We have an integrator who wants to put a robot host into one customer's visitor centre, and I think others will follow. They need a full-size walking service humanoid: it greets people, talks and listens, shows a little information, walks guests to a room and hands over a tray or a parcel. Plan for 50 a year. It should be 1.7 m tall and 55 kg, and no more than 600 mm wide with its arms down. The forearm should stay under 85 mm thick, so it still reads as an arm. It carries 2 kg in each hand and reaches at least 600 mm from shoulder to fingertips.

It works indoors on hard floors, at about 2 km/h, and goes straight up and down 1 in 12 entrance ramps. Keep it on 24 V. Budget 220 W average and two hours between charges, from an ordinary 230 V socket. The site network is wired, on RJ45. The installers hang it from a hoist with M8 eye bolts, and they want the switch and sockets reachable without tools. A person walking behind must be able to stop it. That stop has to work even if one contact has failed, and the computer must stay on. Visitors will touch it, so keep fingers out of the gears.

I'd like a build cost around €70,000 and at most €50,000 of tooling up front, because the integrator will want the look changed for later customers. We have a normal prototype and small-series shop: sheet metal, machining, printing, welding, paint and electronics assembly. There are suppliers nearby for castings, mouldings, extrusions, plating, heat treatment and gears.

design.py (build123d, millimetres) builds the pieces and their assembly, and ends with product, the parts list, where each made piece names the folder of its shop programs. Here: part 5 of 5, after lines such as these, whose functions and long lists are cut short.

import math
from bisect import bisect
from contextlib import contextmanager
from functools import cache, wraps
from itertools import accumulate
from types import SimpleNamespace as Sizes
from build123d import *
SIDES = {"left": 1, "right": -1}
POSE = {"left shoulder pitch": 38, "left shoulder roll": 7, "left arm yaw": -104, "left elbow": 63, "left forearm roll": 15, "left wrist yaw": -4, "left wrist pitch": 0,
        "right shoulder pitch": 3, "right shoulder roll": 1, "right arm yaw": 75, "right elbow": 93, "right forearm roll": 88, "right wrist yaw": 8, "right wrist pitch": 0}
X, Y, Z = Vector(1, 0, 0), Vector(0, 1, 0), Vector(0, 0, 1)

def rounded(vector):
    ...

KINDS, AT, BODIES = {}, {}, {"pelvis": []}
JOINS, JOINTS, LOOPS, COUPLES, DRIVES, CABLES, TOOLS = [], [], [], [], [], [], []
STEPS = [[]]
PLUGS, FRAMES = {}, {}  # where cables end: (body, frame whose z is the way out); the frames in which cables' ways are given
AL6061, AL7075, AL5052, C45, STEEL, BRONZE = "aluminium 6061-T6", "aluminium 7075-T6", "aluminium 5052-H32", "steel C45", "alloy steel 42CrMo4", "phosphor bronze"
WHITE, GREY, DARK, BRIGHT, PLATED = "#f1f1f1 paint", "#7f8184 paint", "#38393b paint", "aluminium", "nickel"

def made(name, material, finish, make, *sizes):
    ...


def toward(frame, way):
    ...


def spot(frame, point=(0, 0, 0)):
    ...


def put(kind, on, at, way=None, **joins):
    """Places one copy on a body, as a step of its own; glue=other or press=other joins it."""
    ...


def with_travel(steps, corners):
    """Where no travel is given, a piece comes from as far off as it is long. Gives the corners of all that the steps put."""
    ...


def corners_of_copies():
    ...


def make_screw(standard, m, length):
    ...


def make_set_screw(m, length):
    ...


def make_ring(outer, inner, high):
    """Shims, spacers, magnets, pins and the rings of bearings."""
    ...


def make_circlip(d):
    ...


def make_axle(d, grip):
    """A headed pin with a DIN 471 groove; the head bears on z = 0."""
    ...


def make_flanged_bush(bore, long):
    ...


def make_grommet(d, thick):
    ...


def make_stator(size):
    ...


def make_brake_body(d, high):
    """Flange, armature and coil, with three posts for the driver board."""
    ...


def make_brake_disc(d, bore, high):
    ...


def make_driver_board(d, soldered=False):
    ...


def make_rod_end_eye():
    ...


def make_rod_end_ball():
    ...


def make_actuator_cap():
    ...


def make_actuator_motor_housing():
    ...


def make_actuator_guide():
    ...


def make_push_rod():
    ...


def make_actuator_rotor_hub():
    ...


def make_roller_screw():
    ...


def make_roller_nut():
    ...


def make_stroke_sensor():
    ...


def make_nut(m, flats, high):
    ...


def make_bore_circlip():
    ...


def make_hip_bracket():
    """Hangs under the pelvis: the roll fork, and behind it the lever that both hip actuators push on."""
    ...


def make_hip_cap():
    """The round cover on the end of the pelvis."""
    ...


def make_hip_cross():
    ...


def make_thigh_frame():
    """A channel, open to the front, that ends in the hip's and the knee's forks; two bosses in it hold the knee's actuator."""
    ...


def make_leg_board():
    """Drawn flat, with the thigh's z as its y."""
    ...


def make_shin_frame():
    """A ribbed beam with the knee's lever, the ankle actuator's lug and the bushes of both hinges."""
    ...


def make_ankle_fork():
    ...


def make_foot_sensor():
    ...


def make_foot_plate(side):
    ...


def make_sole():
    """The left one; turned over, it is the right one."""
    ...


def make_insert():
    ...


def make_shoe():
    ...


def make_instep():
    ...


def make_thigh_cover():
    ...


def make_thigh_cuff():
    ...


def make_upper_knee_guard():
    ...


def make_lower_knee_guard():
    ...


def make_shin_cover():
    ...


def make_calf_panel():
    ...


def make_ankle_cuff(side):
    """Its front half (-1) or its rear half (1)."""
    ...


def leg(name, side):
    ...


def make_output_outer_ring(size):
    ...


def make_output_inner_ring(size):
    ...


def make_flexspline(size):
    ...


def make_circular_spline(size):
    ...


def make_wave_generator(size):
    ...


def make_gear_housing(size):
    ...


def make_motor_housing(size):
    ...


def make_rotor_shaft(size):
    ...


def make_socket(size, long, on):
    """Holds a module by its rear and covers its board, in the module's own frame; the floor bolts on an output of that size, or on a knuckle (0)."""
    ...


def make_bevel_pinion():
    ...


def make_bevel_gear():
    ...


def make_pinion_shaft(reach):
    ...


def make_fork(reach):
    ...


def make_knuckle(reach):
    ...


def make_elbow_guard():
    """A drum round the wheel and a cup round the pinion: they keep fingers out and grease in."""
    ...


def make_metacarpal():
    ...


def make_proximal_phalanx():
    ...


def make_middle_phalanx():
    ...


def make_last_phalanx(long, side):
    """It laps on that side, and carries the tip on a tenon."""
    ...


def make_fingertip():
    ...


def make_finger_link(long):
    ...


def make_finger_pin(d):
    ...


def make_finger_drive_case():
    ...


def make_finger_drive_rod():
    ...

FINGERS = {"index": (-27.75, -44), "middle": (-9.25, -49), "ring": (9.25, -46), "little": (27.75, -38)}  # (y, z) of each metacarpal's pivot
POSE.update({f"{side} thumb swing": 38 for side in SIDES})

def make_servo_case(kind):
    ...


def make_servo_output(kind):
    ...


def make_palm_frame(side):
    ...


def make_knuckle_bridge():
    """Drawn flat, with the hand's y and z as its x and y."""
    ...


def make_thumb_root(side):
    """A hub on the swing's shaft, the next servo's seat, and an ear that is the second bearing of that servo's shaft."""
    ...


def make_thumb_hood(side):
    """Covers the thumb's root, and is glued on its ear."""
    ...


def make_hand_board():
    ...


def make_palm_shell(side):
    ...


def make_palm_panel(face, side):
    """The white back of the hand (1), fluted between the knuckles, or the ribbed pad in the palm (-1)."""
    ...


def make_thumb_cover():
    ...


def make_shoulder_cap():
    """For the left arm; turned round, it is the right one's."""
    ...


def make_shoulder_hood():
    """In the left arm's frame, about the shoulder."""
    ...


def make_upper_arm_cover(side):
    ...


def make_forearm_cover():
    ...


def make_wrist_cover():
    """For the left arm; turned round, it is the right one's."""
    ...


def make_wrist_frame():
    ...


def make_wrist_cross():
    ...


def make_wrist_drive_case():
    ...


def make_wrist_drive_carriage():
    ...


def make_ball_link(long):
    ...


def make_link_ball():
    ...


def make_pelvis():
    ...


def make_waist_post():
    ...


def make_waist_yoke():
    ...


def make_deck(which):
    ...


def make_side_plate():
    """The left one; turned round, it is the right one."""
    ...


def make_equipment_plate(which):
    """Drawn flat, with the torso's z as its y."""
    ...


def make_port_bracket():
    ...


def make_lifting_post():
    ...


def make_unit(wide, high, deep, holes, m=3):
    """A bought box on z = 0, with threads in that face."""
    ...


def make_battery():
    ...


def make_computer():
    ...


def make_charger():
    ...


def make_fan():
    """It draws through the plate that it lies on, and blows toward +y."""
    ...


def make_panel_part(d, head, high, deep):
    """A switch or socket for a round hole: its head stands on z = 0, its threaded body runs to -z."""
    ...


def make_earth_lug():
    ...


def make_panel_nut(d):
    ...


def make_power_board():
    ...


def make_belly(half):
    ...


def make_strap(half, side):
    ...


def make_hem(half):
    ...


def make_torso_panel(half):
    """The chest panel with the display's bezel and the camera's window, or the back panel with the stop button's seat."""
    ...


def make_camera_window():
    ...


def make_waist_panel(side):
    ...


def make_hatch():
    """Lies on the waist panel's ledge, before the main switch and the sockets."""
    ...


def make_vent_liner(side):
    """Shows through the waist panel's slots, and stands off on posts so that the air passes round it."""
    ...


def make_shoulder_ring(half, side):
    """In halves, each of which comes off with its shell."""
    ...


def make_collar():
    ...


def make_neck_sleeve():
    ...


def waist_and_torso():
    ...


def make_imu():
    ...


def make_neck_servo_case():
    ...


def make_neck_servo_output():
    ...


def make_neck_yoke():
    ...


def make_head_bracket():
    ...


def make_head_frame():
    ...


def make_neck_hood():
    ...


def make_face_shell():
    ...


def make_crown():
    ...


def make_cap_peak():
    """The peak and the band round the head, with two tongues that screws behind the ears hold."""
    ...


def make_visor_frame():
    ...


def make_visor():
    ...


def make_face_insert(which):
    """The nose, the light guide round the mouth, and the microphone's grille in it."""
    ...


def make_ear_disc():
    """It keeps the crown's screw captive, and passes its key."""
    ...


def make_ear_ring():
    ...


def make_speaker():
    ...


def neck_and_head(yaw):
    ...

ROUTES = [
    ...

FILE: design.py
    ("right hand board index finger", "right index finger", 1.2, ("right palm", (-12.2, -13.8, -39.4), (-9, -17.6, -48))),
    ("right hand board middle finger", "right middle finger", 1.2, ("right palm", (-10.8, -1.8, -48.4), (-6, -2.2, -54))),
    ("right hand board ring finger", "right ring finger", 1.2, ("right palm", (-7, 17, -49.8))),
    ("right hand board little finger", "right little finger", 1.2, ("right palm", (-16.4, 21.6, -35.8), (-17, 20.8, -39.6), (-16.4, 22.6, -45.4), (-12.8, 23.2, -51.4), (-7.2, 23, -51.8), (0.2, 25.8, -47.8))),
    ("right hand board index finger spread", "right index finger spread", 1.2, ("right palm", (-12.8, -25.6, -37))),
    ("right hand board little finger spread", "right little finger spread", 1.2, ("right palm", (-7.4, 25, -5.6), (0.2, 27.4, -10.2))),
    ("right hand board thumb swing", "right thumb swing", 1.2, ("right palm", (-9, -18.6, -3.4))),
    ("right hand board thumb across", "right thumb across", 1.2, ("right palm", (-14.2, -18.6, -6), (-16.6, -12.6, -10.6), (-15.4, -19.6, -23.8), (-10, -31.2, -28.8), (-2, -36.6, -31.4), (8, -42, -35))),
    ("right hand board thumb", "right thumb", 1.2, ("right palm", (-9.4, -32.8, -37.2), (21.2, -48.8, -37.8))),
]
STROKE_LEAD = [(23.5, 6.5, 126.5), (26, 3.5, 51.5), (24.5, 8.5, 36)]  # along an actuator, from its stroke sensor to its driver


def leg_routes(name, side):
    """From the leg's board, a lead of its own to each actuator and to the foot; both legs have the same ways."""
    plus, minus = ("outer", "inner")[::side]
    actuators = [f"{name} {which} actuator" for which in ("outer hip", "inner hip", "knee", "ankle")]
    return [(f"{name} leg board {plus} hip", f"{name} {plus} hip actuator in", 4.5, (f"{name} thigh", (46, 8, 698.5), (53.5, 17, 671.5), (48.5, 48.5, 643), (37, 60, 622.5), (4, 62.5, 589.5), (5, 58, 568))),
            (f"{name} leg board {minus} hip", f"{name} {minus} hip actuator in", 4.5, (f"{name} thigh", (-45.5, 8.5, 699), (-52.5, 17, 672.5), (-48, 49, 641.5), (-37.5, 60, 623), (-5, 62.5, 593), (-3.5, 59, 570))),
            (f"{name} leg board knee", f"{name} knee actuator in", 4.5, (f"{name} thigh", (-43.5, 2.5, 737), (-49, -15, 753.5), (-45.5, -36, 767), (-26.5, -47.5, 779.5))),
            (f"{name} leg board ankle", f"{name} ankle actuator in", 4.5, (f"{name} thigh", (39, 7, 728.5), (45.5, 5, 719), (46.5, 0.5, 705), (43.5, -7, 669), (39.5, -5, 573.5), (41.5, 3, 510)), (f"{name} shin", (31.5, 12, 448), (31.5, 34, 396.5), (29.5, 37.5, 381.5)), (f"{name} ankle actuator case", (-23.5, 12.5, 27))),
            (f"{name} leg board foot", f"{name} foot sensor", 3, (f"{name} thigh", (-33.5, 2.5, 588.5), (-36, 3.5, 489)), (f"{name} shin", (-26, -1.5, 444), (-24, -7, 394), (-23.5, -8, 287), (-23, 0.5, 193.5), (-22.5, -4, 171.5), (-22.5, -12.5, 159), (-15.5, -13.5, 146)), (f"{name} foot", (-1.5, -10, 77))),
            *((f"{one} sensor", f"{one} out", 1.6, (f"{one} case", *STROKE_LEAD)) for one in actuators)]


def wiring():
    for start, end, d, *ways in ROUTES + [route for name, side in SIDES.items() for route in leg_routes(name, side)]:
        (first, leaves), (last, enters) = PLUGS[start], PLUGS[end]
        stops = [(first, leaves.position), *((on, Vector(spot(FRAMES.get(on, Location()), p))) for on, *points in ways for p in points), (last, enters.position)]
        runs = [(b - a).normalized() for (_, a), (_, b) in zip(stops, stops[1:])]
        headings = [toward(leaves, Z), *(rounded((a + b).normalized()) for a, b in zip(runs, runs[1:])), toward(enters, -Z)]
        CABLES.append({"d": d, "finish": "black rubber", "through": [[on, rounded(p), heading] for (on, p), heading in zip(stops, headings)]})


# The ranges are each joint's own. With all else straight, the hem would meet a thigh or the pelvis at 21 degrees of waist pitch, 37 of waist yaw and 56 of hip pitch,
# and one foot the other at 5 of hip roll inward: the controller keeps such links apart
def robot():
    """Everything in its place, in the order in which it goes together."""
    put(made("Pelvis", C45, PLATED, make_pelvis), "pelvis", Location())
    for name, side in SIDES.items():
        leg(name, side)
    yaw, arms = waist_and_torso()
    neck_and_head(yaw)
    for rest_of_arm in arms:
        rest_of_arm()
    wiring()


HELD = {}


def posture(seconds, **angles):
    """A step of the show, in degrees from straight; "both" stands for left and right."""
    HELD.update({joint.replace("_", " ").replace("both", side): angle for joint, angle in angles.items() for side in SIDES})
    return {"move": {joint: HELD.get(joint, drawn) - drawn for joint in (d["joint"] for d in DRIVES) for drawn in [POSE.get(joint, 0)]}, "seconds": seconds}


def grip(angle):
    return {f"both_{digit}_finger": angle for digit in FINGERS} | {"both_thumb": 0.6 * angle}


def show():
    leaning = dict(right_hip_roll=10, left_hip_roll=-10, right_hip_pitch=17, right_knee=33, right_ankle=-16, left_hip_pitch=0, left_knee=0, left_ankle=0)
    return [posture(1.0, neck_yaw=-35, waist_yaw=-12, right_shoulder_pitch=35, right_shoulder_roll=30, right_elbow=75, right_wrist_pitch=-25, right_index_finger_spread=8, right_little_finger_spread=8,
                    left_shoulder_pitch=36, left_arm_yaw=-40),
            posture(1.3, neck_yaw=0, neck_pitch=15, waist_yaw=0, both_shoulder_pitch=20, both_shoulder_roll=12, both_arm_yaw=-10, both_elbow=70, both_forearm_roll=60, both_wrist_yaw=0, both_wrist_pitch=0,
                    both_thumb_swing=36, right_index_finger_spread=0, right_little_finger_spread=0),
            posture(0.9, waist_pitch=16, neck_pitch=-10, both_shoulder_pitch=55, both_elbow=48, both_wrist_yaw=12, **grip(46)),
            posture(0.9, waist_pitch=0, waist_yaw=25, neck_pitch=0, both_shoulder_pitch=36, both_elbow=60, **leaning),
            posture(0.7, right_hip_roll=13, left_hip_pitch=28, left_knee=50, left_ankle=-22),
            posture(0.7, **leaning),
            posture(1.3, **{d["joint"]: POSE.get(d["joint"], 0) for d in DRIVES})]


# The holes for the radial dowels are reamed through both pieces of a pair at once.
DOWELLED_PAIRS = [["Actuator motor housing", other] for other in ("Actuator cap", "Actuator guide")] + [["Motor housing 14", other] for other in ("Gear housing 14", "Shoulder carrier", "Arm socket", "Upper arm link")]

if __name__ == "__main__":
    robot()
    assembly = Compound(children=[
        *[at * make_pelvis() for at in AT["Pelvis"]],  # Pelvis
        *[at * make_thigh_frame() for at in AT["Thigh frame"]],  # Thigh frame
        *[at * make_hip_cross() for at in AT["Hip cross"]],  # Hip cross
        *[at * make_flanged_bush(12, 12) for at in AT["Flanged bush 12"]],  # Flanged bush 12
        *[at * make_hip_bracket() for at in AT["Hip bracket"]],  # Hip bracket
        *[at * make_axle(12, 54) for at in AT["Axle 12x54"]],  # Axle 12x54
        *[at * make_circlip(12) for at in AT["Circlip 12"]],  # Circlip 12
        *[at * make_axle(12, 62) for at in AT["Axle 12x62"]],  # Axle 12x62
        *[at * make_ring(6, 3.2, 3) for at in AT["Spacer 3.1x3"]],  # Spacer 3.1x3
        *[at * make_leg_board() for at in AT["Leg board"]],  # Leg board
        *[at * make_screw("ISO4762", 3, 10) for at in AT["Cap screw M3x10"]],  # Cap screw M3x10
        *[at * make_actuator_guide() for at in AT["Actuator guide"]],  # Actuator guide
        *[at * make_ring(18, 16.04, 10) for at in AT["Rod bush"]],  # Rod bush
        *[at * make_roller_screw() for at in AT["Roller screw"]],  # Roller screw
        *[at * make_roller_nut() for at in AT["Roller nut"]],  # Roller nut
        *[at * make_push_rod() for at in AT["Push rod"]],  # Push rod
        *[at * make_ring(5, 0, 2) for at in AT["Stroke magnet"]],  # Stroke magnet
        *[at * make_screw("ISO4762", 3, 4) for at in AT["Cap screw M3x4"]],  # Cap screw M3x4
        *[at * make_stroke_sensor() for at in AT["Stroke sensor"]],  # Stroke sensor
        *[at * make_ring(12.5, 8, 11) for at in AT["Bearing 30 8 inner ring"]],  # Bearing 30 8 inner ring
        *[at * make_ring(22, 12.7, 11) for at in AT["Bearing 30 8 outer ring"]],  # Bearing 30 8 outer ring
        *[at * make_bore_circlip() for at in AT["Bore circlip 22"]],  # Bore circlip 22
        *[at * make_actuator_rotor_hub() for at in AT["Actuator rotor hub"]],  # Actuator rotor hub
        *[at * make_ring(24.5, 17, 44) for at in AT["Rotor 40x40"]],  # Rotor 40x40
        *[at * make_nut(8, 13, 4) for at in AT["Lock nut M8x1"]],  # Lock nut M8x1
        *[at * make_actuator_motor_housing() for at in AT["Actuator motor housing"]],  # Actuator motor housing
        *[at * make_stator("40x40") for at in AT["Stator 40x40"]],  # Stator 40x40
        *[at * make_screw("ISO7380", 3, 8) for at in AT["Button screw M3x8"]],  # Button screw M3x8
        *[at * make_ring(4.008, 0, 8) for at in AT["Dowel 4x8"]],  # Dowel 4x8
        *[at * make_brake_body(38, 14) for at in AT["Brake 38 body bore 6"]],  # Brake 38 body bore 6
        *[at * make_brake_disc(38, 6, 14) for at in AT["Brake 38 disc bore 6"]],  # Brake 38 disc bore 6
        *[at * make_ring(6, 0, 2) for at in AT["Encoder magnet 6"]],  # Encoder magnet 6
        *[at * make_driver_board(38, True) for at in AT["Leg driver board"]],  # Leg driver board
        *[at * make_screw("ISO4762", 2.5, 25) for at in AT["Cap screw M2.5x25"]],  # Cap screw M2.5x25
        *[at * make_actuator_cap() for at in AT["Actuator cap"]],  # Actuator cap
        *[at * make_unit(15, 6, 5.3, ()) for at in AT["Gap pad"]],  # Gap pad
        *[at * make_screw("ISO7380", 3, 6) for at in AT["Button screw M3x6"]],  # Button screw M3x6
        *[at * make_rod_end_eye() for at in AT["Rod end eye"]],  # Rod end eye
        *[at * make_rod_end_ball() for at in AT["Rod end ball"]],  # Rod end ball
        *[at * make_nut(8, 13, 4) for at in AT["Lock nut M8"]],  # Lock nut M8
        *[at * make_screw("ISO4762", 8, 30) for at in AT["Cap screw M8x30"]],  # Cap screw M8x30
        *[at * make_shin_frame() for at in AT["Shin frame"]],  # Shin frame
        *[at * make_axle(8, 40) for at in AT["Axle 8x40"]],  # Axle 8x40
        *[at * make_circlip(8) for at in AT["Circlip 8"]],  # Circlip 8
        *[at * make_axle(8, 62) for at in AT["Axle 8x62"]],  # Axle 8x62
        *[at * make_thigh_cover() for at in AT["Thigh cover"]],  # Thigh cover
        *[at * make_thigh_cuff() for at in AT["Thigh cuff"]],  # Thigh cuff
        *[at * make_upper_knee_guard() for at in AT["Upper knee guard"]],  # Upper knee guard
        *[at * make_shin_cover() for at in AT["Shin cover"]],  # Shin cover
        *[at * make_calf_panel() for at in AT["Calf panel"]],  # Calf panel
        *[at * make_lower_knee_guard() for at in AT["Lower knee guard"]],  # Lower knee guard
        *[at * make_ankle_cuff(-1) for at in AT["Ankle cuff front"]],  # Ankle cuff front
        *[at * make_ankle_cuff(1) for at in AT["Ankle cuff rear"]],  # Ankle cuff rear
        *[at * make_ankle_fork() for at in AT["Ankle fork"]],  # Ankle fork
        *[at * make_axle(12, 40) for at in AT["Axle 12x40"]],  # Axle 12x40
        *[at * make_shoe() for at in AT["Shoe"]],  # Shoe
        *[at * make_insert() for at in AT["Insert M3"]],  # Insert M3
        *[at * make_instep() for at in AT["Instep"]],  # Instep
        *[at * make_foot_plate(1) for at in AT["Foot plate left"]],  # Foot plate left
        *[at * make_foot_sensor() for at in AT["Foot sensor"]],  # Foot sensor
        *[at * make_screw("ISO10642", 5, 12) for at in AT["Countersunk screw M5x12"]],  # Countersunk screw M5x12
        *[at * make_screw("ISO10642", 3, 10) for at in AT["Countersunk screw M3x10"]],  # Countersunk screw M3x10
        *[at * make_screw("ISO4762", 5, 16) for at in AT["Cap screw M5x16"]],  # Cap screw M5x16
        *[at * make_sole() for at in AT["Sole"]],  # Sole
        *[at * make_screw("ISO4762", 5, 20) for at in AT["Cap screw M5x20"]],  # Cap screw M5x20
        *[at * make_foot_plate(-1) for at in AT["Foot plate right"]],  # Foot plate right
        *[at * make_waist_post() for at in AT["Waist post"]],  # Waist post
        *[at * make_imu() for at in AT["Inertial unit"]],  # Inertial unit
        *[at * make_screw("ISO4762", 2.5, 10) for at in AT["Cap screw M2.5x10"]],  # Cap screw M2.5x10
        *[at * make_gear_housing(20) for at in AT["Gear housing 20"]],  # Gear housing 20
        *[at * make_output_outer_ring(20) for at in AT["Output bearing 20 outer ring"]],  # Output bearing 20 outer ring
        *[at * make_output_inner_ring(20) for at in AT["Output bearing 20 inner ring"]],  # Output bearing 20 inner ring
        *[at * make_ring(10.6, 8, 5) for at in AT["Bearing 688 inner ring"]],  # Bearing 688 inner ring
        *[at * make_ring(16, 10.8, 5) for at in AT["Bearing 688 outer ring"]],  # Bearing 688 outer ring
        *[at * make_flexspline(20) for at in AT["Flexspline 20"]],  # Flexspline 20
        *[at * make_screw("ISO4762", 5, 8) for at in AT["Cap screw M5x8"]],  # Cap screw M5x8
        *[at * make_circular_spline(20) for at in AT["Circular spline 20"]],  # Circular spline 20
        *[at * make_screw("ISO7380", 3, 12) for at in AT["Button screw M3x12"]],  # Button screw M3x12
        *[at * make_rotor_shaft(20) for at in AT["Rotor shaft 20"]],  # Rotor shaft 20
        *[at * make_ring(50.0, 40, 14) for at in AT["Rotor 70x10"]],  # Rotor 70x10
        *[at * make_wave_generator(20) for at in AT["Wave generator 20"]],  # Wave generator 20
        *[at * make_motor_housing(20) for at in AT["Motor housing 20"]],  # Motor housing 20
        *[at * make_stator("70x10") for at in AT["Stator 70x10"]],  # Stator 70x10
        *[at * make_brake_body(52, 9) for at in AT["Brake 52 body bore 8"]],  # Brake 52 body bore 8
        *[at * make_brake_disc(52, 8, 9) for at in AT["Brake 52 disc bore 8"]],  # Brake 52 disc bore 8
        *[at * make_ring(12, 8.02, 1.8) for at in AT["Motor encoder ring"]],  # Motor encoder ring
        *[at * make_ring(2, 0, 74.3) for at in AT["Encoder rod 20"]],  # Encoder rod 20
        *[at * make_ring(4, 0, 2) for at in AT["Output encoder magnet"]],  # Output encoder magnet
        *[at * make_driver_board(52, False) for at in AT["Driver board 52"]],  # Driver board 52
        *[at * make_screw("ISO4762", 2.5, 18) for at in AT["Cap screw M2.5x18"]],  # Cap screw M2.5x18
        *[at * make_screw("ISO4762", 4, 14) for at in AT["Cap screw M4x14"]],  # Cap screw M4x14
        *[at * make_deck("base") for at in AT["Torso base"]],  # Torso base
        *[at * make_grommet(14, 10) for at in AT["Grommet 14x10"]],  # Grommet 14x10
        *[at * make_waist_yoke() for at in AT["Waist yoke"]],  # Waist yoke
        *[at * make_screw("ISO10642", 4, 16) for at in AT["Countersunk screw M4x16"]],  # Countersunk screw M4x16
        *[at * make_screw("ISO4762", 4, 18) for at in AT["Cap screw M4x18"]],  # Cap screw M4x18
        *[at * make_side_plate() for at in AT["Side plate"]],  # Side plate
        *[at * make_grommet(14, 8) for at in AT["Grommet 14x8"]],  # Grommet 14x8
        *[at * make_screw("ISO4762", 4, 16) for at in AT["Cap screw M4x16"]],  # Cap screw M4x16
        *[at * make_deck("shelf") for at in AT["Battery shelf"]],  # Battery shelf
        *[at * make_battery() for at in AT["Battery"]],  # Battery
        *[at * make_deck("top") for at in AT["Torso top"]],  # Torso top
        *[at * make_neck_servo_case() for at in AT["Neck servo case"]],  # Neck servo case
        *[at * make_neck_servo_output() for at in AT["Neck servo output"]],  # Neck servo output
        *[at * make_lifting_post() for at in AT["Lifting post"]],  # Lifting post
        *[at * make_gear_housing(17) for at in AT["Gear housing 17"]],  # Gear housing 17
        *[at * make_output_outer_ring(17) for at in AT["Output bearing 17 outer ring"]],  # Output bearing 17 outer ring
        *[at * make_output_inner_ring(17) for at in AT["Output bearing 17 inner ring"]],  # Output bearing 17 inner ring
        *[at * make_ring(6.9, 5, 5) for at in AT["Bearing 685 inner ring"]],  # Bearing 685 inner ring
        *[at * make_ring(11, 7.1, 5) for at in AT["Bearing 685 outer ring"]],  # Bearing 685 outer ring
        *[at * make_flexspline(17) for at in AT["Flexspline 17"]],  # Flexspline 17
        *[at * make_circular_spline(17) for at in AT["Circular spline 17"]],  # Circular spline 17
        *[at * make_rotor_shaft(17) for at in AT["Rotor shaft 17"]],  # Rotor shaft 17
        *[at * make_ring(42.0, 33, 14) for at in AT["Rotor 60x10"]],  # Rotor 60x10
        *[at * make_wave_generator(17) for at in AT["Wave generator 17"]],  # Wave generator 17
        *[at * make_motor_housing(17) for at in AT["Motor housing 17"]],  # Motor housing 17
        *[at * make_stator("60x10") for at in AT["Stator 60x10"]],  # Stator 60x10
        *[at * make_ring(2, 0, 72.4) for at in AT["Encoder rod 17"]],  # Encoder rod 17
        *[at * make_socket(14, 82.5, 17) for at in AT["Shoulder carrier"]],  # Shoulder carrier
        *[at * make_screw("ISO10642", 4, 10) for at in AT["Countersunk screw M4x10"]],  # Countersunk screw M4x10
        *[at * make_gear_housing(14) for at in AT["Gear housing 14"]],  # Gear housing 14
        *[at * make_output_outer_ring(14) for at in AT["Output bearing 14 outer ring"]],  # Output bearing 14 outer ring
        *[at * make_output_inner_ring(14) for at in AT["Output bearing 14 inner ring"]],  # Output bearing 14 inner ring
        *[at * make_flexspline(14) for at in AT["Flexspline 14"]],  # Flexspline 14
        *[at * make_screw("ISO4762", 4, 8) for at in AT["Cap screw M4x8"]],  # Cap screw M4x8
        *[at * make_circular_spline(14) for at in AT["Circular spline 14"]],  # Circular spline 14
        *[at * make_screw("ISO7380", 3, 10) for at in AT["Button screw M3x10"]],  # Button screw M3x10
        *[at * make_rotor_shaft(14) for at in AT["Rotor shaft 14"]],  # Rotor shaft 14
        *[at * make_ring(34.0, 26, 12) for at in AT["Rotor 50x8"]],  # Rotor 50x8
        *[at * make_wave_generator(14) for at in AT["Wave generator 14"]],  # Wave generator 14
        *[at * make_motor_housing(14) for at in AT["Motor housing 14"]],  # Motor housing 14
        *[at * make_stator("50x8") for at in AT["Stator 50x8"]],  # Stator 50x8
        *[at * make_ring(3.008, 0, 8) for at in AT["Dowel 3x8"]],  # Dowel 3x8
        *[at * make_brake_body(38, 9) for at in AT["Brake 38 body bore 8"]],  # Brake 38 body bore 8
        *[at * make_brake_disc(38, 8, 9) for at in AT["Brake 38 disc bore 8"]],  # Brake 38 disc bore 8
        *[at * make_ring(2, 0, 66.0) for at in AT["Encoder rod 14"]],  # Encoder rod 14
        *[at * make_driver_board(38, False) for at in AT["Driver board 38"]],  # Driver board 38
        *[at * make_ring(3.008, 0, 20) for at in AT["Dowel 3x20"]],  # Dowel 3x20
        *[at * make_pinion_shaft(30.5) for at in AT["Shoulder pinion shaft"]],  # Shoulder pinion shaft
        *[at * make_ring(18, 12.1, 0.2) for at in AT["Shim 12x0.2"]],  # Shim 12x0.2
        *[at * make_bevel_pinion() for at in AT["Bevel pinion"]],  # Bevel pinion
        *[at * make_fork(30.5) for at in AT["Shoulder fork"]],  # Shoulder fork
        *[at * make_flanged_bush(10, 7) for at in AT["Flanged bush 10"]],  # Flanged bush 10
        *[at * make_screw("ISO4762", 3, 12) for at in AT["Cap screw M3x12"]],  # Cap screw M3x12
        *[at * make_charger() for at in AT["Charger"]],  # Charger
        *[at * make_screw("ISO4762", 3, 8) for at in AT["Cap screw M3x8"]],  # Cap screw M3x8
        *[at * make_ring(6, 3.2, 6) for at in AT["Spacer 3.1x6"]],  # Spacer 3.1x6
        *[at * make_power_board() for at in AT["Power board"]],  # Power board
        *[at * make_screw("ISO4762", 3, 14) for at in AT["Cap screw M3x14"]],  # Cap screw M3x14
        *[at * make_equipment_plate("front") for at in AT["Front plate"]],  # Front plate
        *[at * make_computer() for at in AT["Computer"]],  # Computer
        *[at * make_fan() for at in AT["Fan"]],  # Fan
        *[at * make_ring(6, 3.2, 33) for at in AT["Spacer 3.1x33"]],  # Spacer 3.1x33
        *[at * make_ring(6, 3.2, 12) for at in AT["Spacer 3.1x12"]],  # Spacer 3.1x12
        *[at * make_unit(124, 78, 10, ((-54, -28), (-54, 28), (54, -28), (54, 28))) for at in AT["Display"]],  # Display
        *[at * make_screw("ISO4762", 3, 40) for at in AT["Cap screw M3x40"]],  # Cap screw M3x40
        *[at * make_unit(90, 25, 25, ((-22.5, 0), (22.5, 0))) for at in AT["Depth camera"]],  # Depth camera
        *[at * make_screw("ISO4762", 3, 20) for at in AT["Cap screw M3x20"]],  # Cap screw M3x20
        *[at * make_equipment_plate("back") for at in AT["Back plate"]],  # Back plate
        *[at * make_unit(46, 64, 32, ((0, 27), (0, -27))) for at in AT["Contactor"]],  # Contactor
        *[at * make_unit(24, 64, 20, ((0, 27), (0, -27))) for at in AT["Main fuse"]],  # Main fuse
        *[at * make_port_bracket() for at in AT["Port bracket"]],  # Port bracket
        *[at * make_panel_part(20, 25, 3, 22) for at in AT["Main switch"]],  # Main switch
        *[at * make_panel_nut(20) for at in AT["Panel nut M20"]],  # Panel nut M20
        *[at * make_panel_part(20, 25, 3, 22) for at in AT["Charging inlet"]],  # Charging inlet
        *[at * make_panel_part(22, 27, 3, 22) for at in AT["Network socket"]],  # Network socket
        *[at * make_panel_nut(22) for at in AT["Panel nut M22"]],  # Panel nut M22
        *[at * make_earth_lug() for at in AT["Earth lug"]],  # Earth lug
        *[at * make_nut(4, 7, 3.2) for at in AT["Nut M4"]],  # Nut M4
        *[at * make_screw("ISO4762", 4, 12) for at in AT["Cap screw M4x12"]],  # Cap screw M4x12
        *[at * make_belly(-1) for at in AT["Torso shell front"]],  # Torso shell front
        *[at * make_strap(-1, 1) for at in AT["Shoulder strap front left"]],  # Shoulder strap front left
        *[at * make_shoulder_ring(-1, 1) for at in AT["Shoulder ring front left"]],  # Shoulder ring front left
        *[at * make_strap(-1, -1) for at in AT["Shoulder strap front right"]],  # Shoulder strap front right
        *[at * make_shoulder_ring(-1, -1) for at in AT["Shoulder ring front right"]],  # Shoulder ring front right
        *[at * make_hem(-1) for at in AT["Hem front"]],  # Hem front
        *[at * make_torso_panel(-1) for at in AT["Chest panel"]],  # Chest panel
        *[at * make_camera_window() for at in AT["Camera window"]],  # Camera window
        *[at * make_belly(1) for at in AT["Torso shell back"]],  # Torso shell back
        *[at * make_strap(1, 1) for at in AT["Shoulder strap back left"]],  # Shoulder strap back left
        *[at * make_shoulder_ring(1, 1) for at in AT["Shoulder ring back left"]],  # Shoulder ring back left
        *[at * make_strap(1, -1) for at in AT["Shoulder strap back right"]],  # Shoulder strap back right
        *[at * make_shoulder_ring(1, -1) for at in AT["Shoulder ring back right"]],  # Shoulder ring back right
        *[at * make_hem(1) for at in AT["Hem back"]],  # Hem back
        *[at * make_torso_panel(1) for at in AT["Back panel"]],  # Back panel
        *[at * make_panel_part(22, 64, 19, 34) for at in AT["Stop button"]],  # Stop button
        *[at * make_waist_panel(1) for at in AT["Waist panel left"]],  # Waist panel left
        *[at * make_vent_liner(1) for at in AT["Vent liner left"]],  # Vent liner left
        *[at * make_hip_cap() for at in AT["Hip cap"]],  # Hip cap
        *[at * make_ring(6, 0, 2) for at in AT["Hatch magnet"]],  # Hatch magnet
        *[at * make_hatch() for at in AT["Hatch"]],  # Hatch
        *[at * make_waist_panel(-1) for at in AT["Waist panel right"]],  # Waist panel right
        *[at * make_vent_liner(-1) for at in AT["Vent liner right"]],  # Vent liner right
        *[at * make_neck_yoke() for at in AT["Neck yoke"]],  # Neck yoke
        *[at * make_head_bracket() for at in AT["Head bracket"]],  # Head bracket
        *[at * make_collar() for at in AT["Collar"]],  # Collar
        *[at * make_neck_sleeve() for at in AT["Neck sleeve"]],  # Neck sleeve
        *[at * make_face_shell() for at in AT["Face"]],  # Face
        *[at * make_face_insert("nose") for at in AT["Nose window"]],  # Nose window
        *[at * make_face_insert("lips") for at in AT["Mouth light"]],  # Mouth light
        *[at * make_face_insert("grille") for at in AT["Mouth grille"]],  # Mouth grille
        *[at * make_ring(6, 0, 2.7) for at in AT["Microphone"]],  # Microphone
        *[at * make_head_frame() for at in AT["Head frame"]],  # Head frame
        *[at * make_grommet(14, 3) for at in AT["Grommet 14x3"]],  # Grommet 14x3
        *[at * make_unit(92, 24, 20, ((-34, 0), (34, 0))) for at in AT["Binocular camera"]],  # Binocular camera
        *[at * make_unit(36, 24, 36, ((-12, 0), (12, 0))) for at in AT["Laser scanner"]],  # Laser scanner
        *[at * make_unit(80, 8, 3, ()) for at in AT["Visor lamp"]],  # Visor lamp
        *[at * make_speaker() for at in AT["Speaker"]],  # Speaker
        *[at * make_unit(34, 18, 6, ()) for at in AT["USB hub"]],  # USB hub
        *[at * make_unit(24, 24, 6, ()) for at in AT["Audio module"]],  # Audio module
        *[at * make_neck_hood() for at in AT["Neck hood"]],  # Neck hood
        *[at * make_visor_frame() for at in AT["Visor frame"]],  # Visor frame
        *[at * make_visor() for at in AT["Visor window"]],  # Visor window
        *[at * make_cap_peak() for at in AT["Cap peak"]],  # Cap peak
        *[at * make_crown() for at in AT["Crown"]],  # Crown
        *[at * make_ear_ring() for at in AT["Ear light"]],  # Ear light
        *[at * make_ear_disc() for at in AT["Ear disc"]],  # Ear disc
        *[at * make_knuckle(47) for at in AT["Shoulder knuckle"]],  # Shoulder knuckle

        *[at * make_ring(3.008, 0, 10) for at in AT["Dowel 3x10"]],  # Dowel 3x10
        *[at * make_bevel_gear() for at in AT["Bevel gear"]],  # Bevel gear
        *[at * make_ring(16, 10.1, 0.5) for at in AT["Shim 10x0.5"]],  # Shim 10x0.5
        *[at * make_axle(10, 50) for at in AT["Axle 10x50"]],  # Axle 10x50
        *[at * make_circlip(10) for at in AT["Circlip 10"]],  # Circlip 10
        *[at * make_shoulder_hood() for at in AT["Shoulder hood"]],  # Shoulder hood
        *[at * make_screw("ISO7380", 2.5, 6) for at in AT["Button screw M2.5x6"]],  # Button screw M2.5x6
        *[at * make_socket(14, 82.5, 0) for at in AT["Arm socket"]],  # Arm socket
        *[at * make_shoulder_cap() for at in AT["Shoulder cap"]],  # Shoulder cap
        *[at * make_screw("ISO7380", 3, 5) for at in AT["Button screw M3x5"]],  # Button screw M3x5
        *[at * make_socket(14, 112.5, 14) for at in AT["Upper arm link"]],  # Upper arm link
        *[at * make_pinion_shaft(48) for at in AT["Elbow pinion shaft"]],  # Elbow pinion shaft
        *[at * make_fork(48) for at in AT["Elbow fork"]],  # Elbow fork
        *[at * make_upper_arm_cover(1) for at in AT["Upper arm cover left"]],  # Upper arm cover left
        *[at * make_knuckle(38) for at in AT["Elbow knuckle"]],  # Elbow knuckle
        *[at * make_elbow_guard() for at in AT["Elbow guard"]],  # Elbow guard
        *[at * make_socket(11, 70.4, 0) for at in AT["Forearm socket"]],  # Forearm socket
        *[at * make_gear_housing(11) for at in AT["Gear housing 11"]],  # Gear housing 11
        *[at * make_output_outer_ring(11) for at in AT["Output bearing 11 outer ring"]],  # Output bearing 11 outer ring
        *[at * make_output_inner_ring(11) for at in AT["Output bearing 11 inner ring"]],  # Output bearing 11 inner ring
        *[at * make_ring(6.0, 5, 2.5) for at in AT["Bearing MR85 inner ring"]],  # Bearing MR85 inner ring
        *[at * make_ring(8, 6.2, 2.5) for at in AT["Bearing MR85 outer ring"]],  # Bearing MR85 outer ring
        *[at * make_flexspline(11) for at in AT["Flexspline 11"]],  # Flexspline 11
        *[at * make_circular_spline(11) for at in AT["Circular spline 11"]],  # Circular spline 11
        *[at * make_screw("ISO7380", 2.5, 10) for at in AT["Button screw M2.5x10"]],  # Button screw M2.5x10
        *[at * make_rotor_shaft(11) for at in AT["Rotor shaft 11"]],  # Rotor shaft 11
        *[at * make_ring(24.5, 17, 12) for at in AT["Rotor 40x8"]],  # Rotor 40x8
        *[at * make_wave_generator(11) for at in AT["Wave generator 11"]],  # Wave generator 11
        *[at * make_motor_housing(11) for at in AT["Motor housing 11"]],  # Motor housing 11
        *[at * make_stator("40x8") for at in AT["Stator 40x8"]],  # Stator 40x8
        *[at * make_ring(4.6, 2.7, 4) for at in AT["Spacer 2.6x4"]],  # Spacer 2.6x4
        *[at * make_ring(2, 0, 53.9) for at in AT["Encoder rod 11"]],  # Encoder rod 11
        *[at * make_forearm_cover() for at in AT["Forearm cover"]],  # Forearm cover
        *[at * make_wrist_frame() for at in AT["Wrist frame"]],  # Wrist frame
        *[at * make_wrist_drive_case() for at in AT["Wrist drive case"]],  # Wrist drive case
        *[at * make_wrist_drive_carriage() for at in AT["Wrist drive carriage"]],  # Wrist drive carriage
        *[at * make_screw("ISO4762", 2.5, 16) for at in AT["Cap screw M2.5x16"]],  # Cap screw M2.5x16
        *[at * make_link_ball() for at in AT["Link ball"]],  # Link ball
        *[at * make_ball_link(49) for at in AT["Ball link"]],  # Ball link
        *[at * make_screw("ISO4762", 2.5, 12) for at in AT["Cap screw M2.5x12"]],  # Cap screw M2.5x12
        *[at * make_wrist_cover() for at in AT["Wrist cover"]],  # Wrist cover
        *[at * make_wrist_cross() for at in AT["Wrist cross"]],  # Wrist cross
        *[at * make_axle(5, 19) for at in AT["Axle 5x19"]],  # Axle 5x19
        *[at * make_circlip(5) for at in AT["Circlip 5"]],  # Circlip 5
        *[at * make_palm_frame(1) for at in AT["Palm frame left"]],  # Palm frame left
        *[at * make_servo_case("Thumb servo") for at in AT["Thumb servo case"]],  # Thumb servo case
        *[at * make_servo_output("Thumb servo") for at in AT["Thumb servo output"]],  # Thumb servo output
        *[at * make_screw("ISO4762", 2, 20) for at in AT["Cap screw M2x20"]],  # Cap screw M2x20
        *[at * make_servo_case("Hand servo") for at in AT["Hand servo case"]],  # Hand servo case
        *[at * make_servo_output("Hand servo") for at in AT["Hand servo output"]],  # Hand servo output
        *[at * make_screw("ISO4762", 2, 16) for at in AT["Cap screw M2x16"]],  # Cap screw M2x16
        *[at * make_proximal_phalanx() for at in AT["Proximal phalanx"]],  # Proximal phalanx
        *[at * make_finger_drive_case() for at in AT["Finger drive case"]],  # Finger drive case
        *[at * make_finger_drive_rod() for at in AT["Finger drive rod"]],  # Finger drive rod
        *[at * make_finger_pin(2) for at in AT["Finger pin 2"]],  # Finger pin 2
        *[at * make_metacarpal() for at in AT["Metacarpal"]],  # Metacarpal
        *[at * make_finger_pin(3) for at in AT["Finger pin 3"]],  # Finger pin 3
        *[at * make_middle_phalanx() for at in AT["Middle phalanx"]],  # Middle phalanx
        *[at * make_finger_link(45.57) for at in AT["Long finger link"]],  # Long finger link
        *[at * make_last_phalanx(24, -1) for at in AT["Distal phalanx"]],  # Distal phalanx
        *[at * make_finger_link(29.58) for at in AT["Short finger link"]],  # Short finger link
        *[at * make_fingertip() for at in AT["Fingertip"]],  # Fingertip
        *[at * make_set_screw(3, 3) for at in AT["Set screw M3x3"]],  # Set screw M3x3
        *[at * make_ring(6, 3.1, 0.2) for at in AT["Shim 3x0.2"]],  # Shim 3x0.2
        *[at * make_knuckle_bridge() for at in AT["Knuckle bridge"]],  # Knuckle bridge
        *[at * make_screw("ISO7380", 3, 16) for at in AT["Button screw M3x16"]],  # Button screw M3x16
        *[at * make_hand_board() for at in AT["Hand board"]],  # Hand board
        *[at * make_screw("ISO4762", 2, 6) for at in AT["Cap screw M2x6"]],  # Cap screw M2x6
        *[at * make_palm_shell(1) for at in AT["Palm shell left"]],  # Palm shell left
        *[at * make_palm_panel(1, 1) for at in AT["Hand back left"]],  # Hand back left
        *[at * make_palm_panel(-1, 1) for at in AT["Palm pad left"]],  # Palm pad left
        *[at * make_thumb_root(1) for at in AT["Thumb root left"]],  # Thumb root left
        *[at * make_last_phalanx(36, 1) for at in AT["Thumb phalanx"]],  # Thumb phalanx
        *[at * make_thumb_cover() for at in AT["Thumb cover"]],  # Thumb cover
        *[at * make_screw("ISO7380", 2.5, 5) for at in AT["Button screw M2.5x5"]],  # Button screw M2.5x5
        *[at * make_thumb_hood(1) for at in AT["Thumb hood left"]],  # Thumb hood left
        *[at * make_set_screw(4, 4) for at in AT["Set screw M4x4"]],  # Set screw M4x4
        *[at * make_axle(5, 17) for at in AT["Axle 5x17"]],  # Axle 5x17
        *[at * make_upper_arm_cover(-1) for at in AT["Upper arm cover right"]],  # Upper arm cover right
        *[at * make_palm_frame(-1) for at in AT["Palm frame right"]],  # Palm frame right
        *[at * make_palm_shell(-1) for at in AT["Palm shell right"]],  # Palm shell right
        *[at * make_palm_panel(1, -1) for at in AT["Hand back right"]],  # Hand back right
        *[at * make_palm_panel(-1, -1) for at in AT["Palm pad right"]],  # Palm pad right
        *[at * make_thumb_root(-1) for at in AT["Thumb root right"]],  # Thumb root right
        *[at * make_thumb_hood(-1) for at in AT["Thumb hood right"]],  # Thumb hood right
    ])
    with_travel(STEPS[0], corners_of_copies())
    pieces = {name: {**kind.entry, **({"threads": threads} if (threads := kind.make(*kind.sizes).threads) else {})} for name, kind in KINDS.items()}
    product = {"name": "Full-size service humanoid robot", "yearly": 50, "pieces": pieces, "bodies": BODIES, "joins": JOINS, "joints": JOINTS, "loops": LOOPS, "couples": COUPLES,
               "drives": DRIVES, "tools": TOOLS, "balances": True, "order": STEPS[0], "show": show(),
               "spec": {"size": [None, None, 1700], "grams": 55000, "volts": 24, "watts": 220, "run_hours": 2},
               "tolerances": {"together": DOWELLED_PAIRS},
               # Rails: 25.6 V from the battery, 50 A lasting and 100 A at peak, 60 A fuse, 10 mm2. Two 80 A contactors in series feed the drives; the power board first charges their capacitors through a resistor.
               # Six fused branches, each a CAN FD bus as well: each leg 30 A (4 mm2), each arm and the waist 6.3 A (0.5 and 1 mm2), the neck 3 A. The cores are insulated with PTFE.
               # A leg's board gives each of its four actuators a 15 A fuse and a lead of its own (1.5 mm2), and feeds the foot's sensor. Their drivers bear 12 A lasting and 27 A at peak,
               # read the motor's magnet and the stroke sensor, and release the brake. The controller keeps the sum of the currents within each branch's fuse.
               # The 12 rotary modules' drivers bear 8 A lasting and 25 A at peak in the winding, read both encoders and release the brake; these branches run from board to board, the waist's on to the inertial unit.
               # Each arm's branch ends at the hand board, which gives the two wrist drives, five finger drives and four servos an outlet each: fused 24 V and a serial bus. The neck's servos have drivers of their own.
               # Through a 5 A fuse and the main switch: 24 V for the two fans, for the power board's converters (12 V 4 A for computer and display, 3.3 V for its controller), and for the contactors' coils,
               # each by way of one of the stop button's two contacts, which so cut the drives and let the brakes fall. The charger's contact keeps both open while the mains is plugged in.
               # The computer's USB gives 5 V 3 A to the depth camera and, through the hub in the head, to the eyes, scanner, lamp and the audio module with its speaker and microphone.
               # 230 V 2 A from the inlet feeds the charger, and it the battery with 29.2 V 10 A.
               # The last board of each branch has its bus jumper closed. The inlet's earth goes to the charger's case, and by a lead and stud of its own to the frame.
               "cables": CABLES}
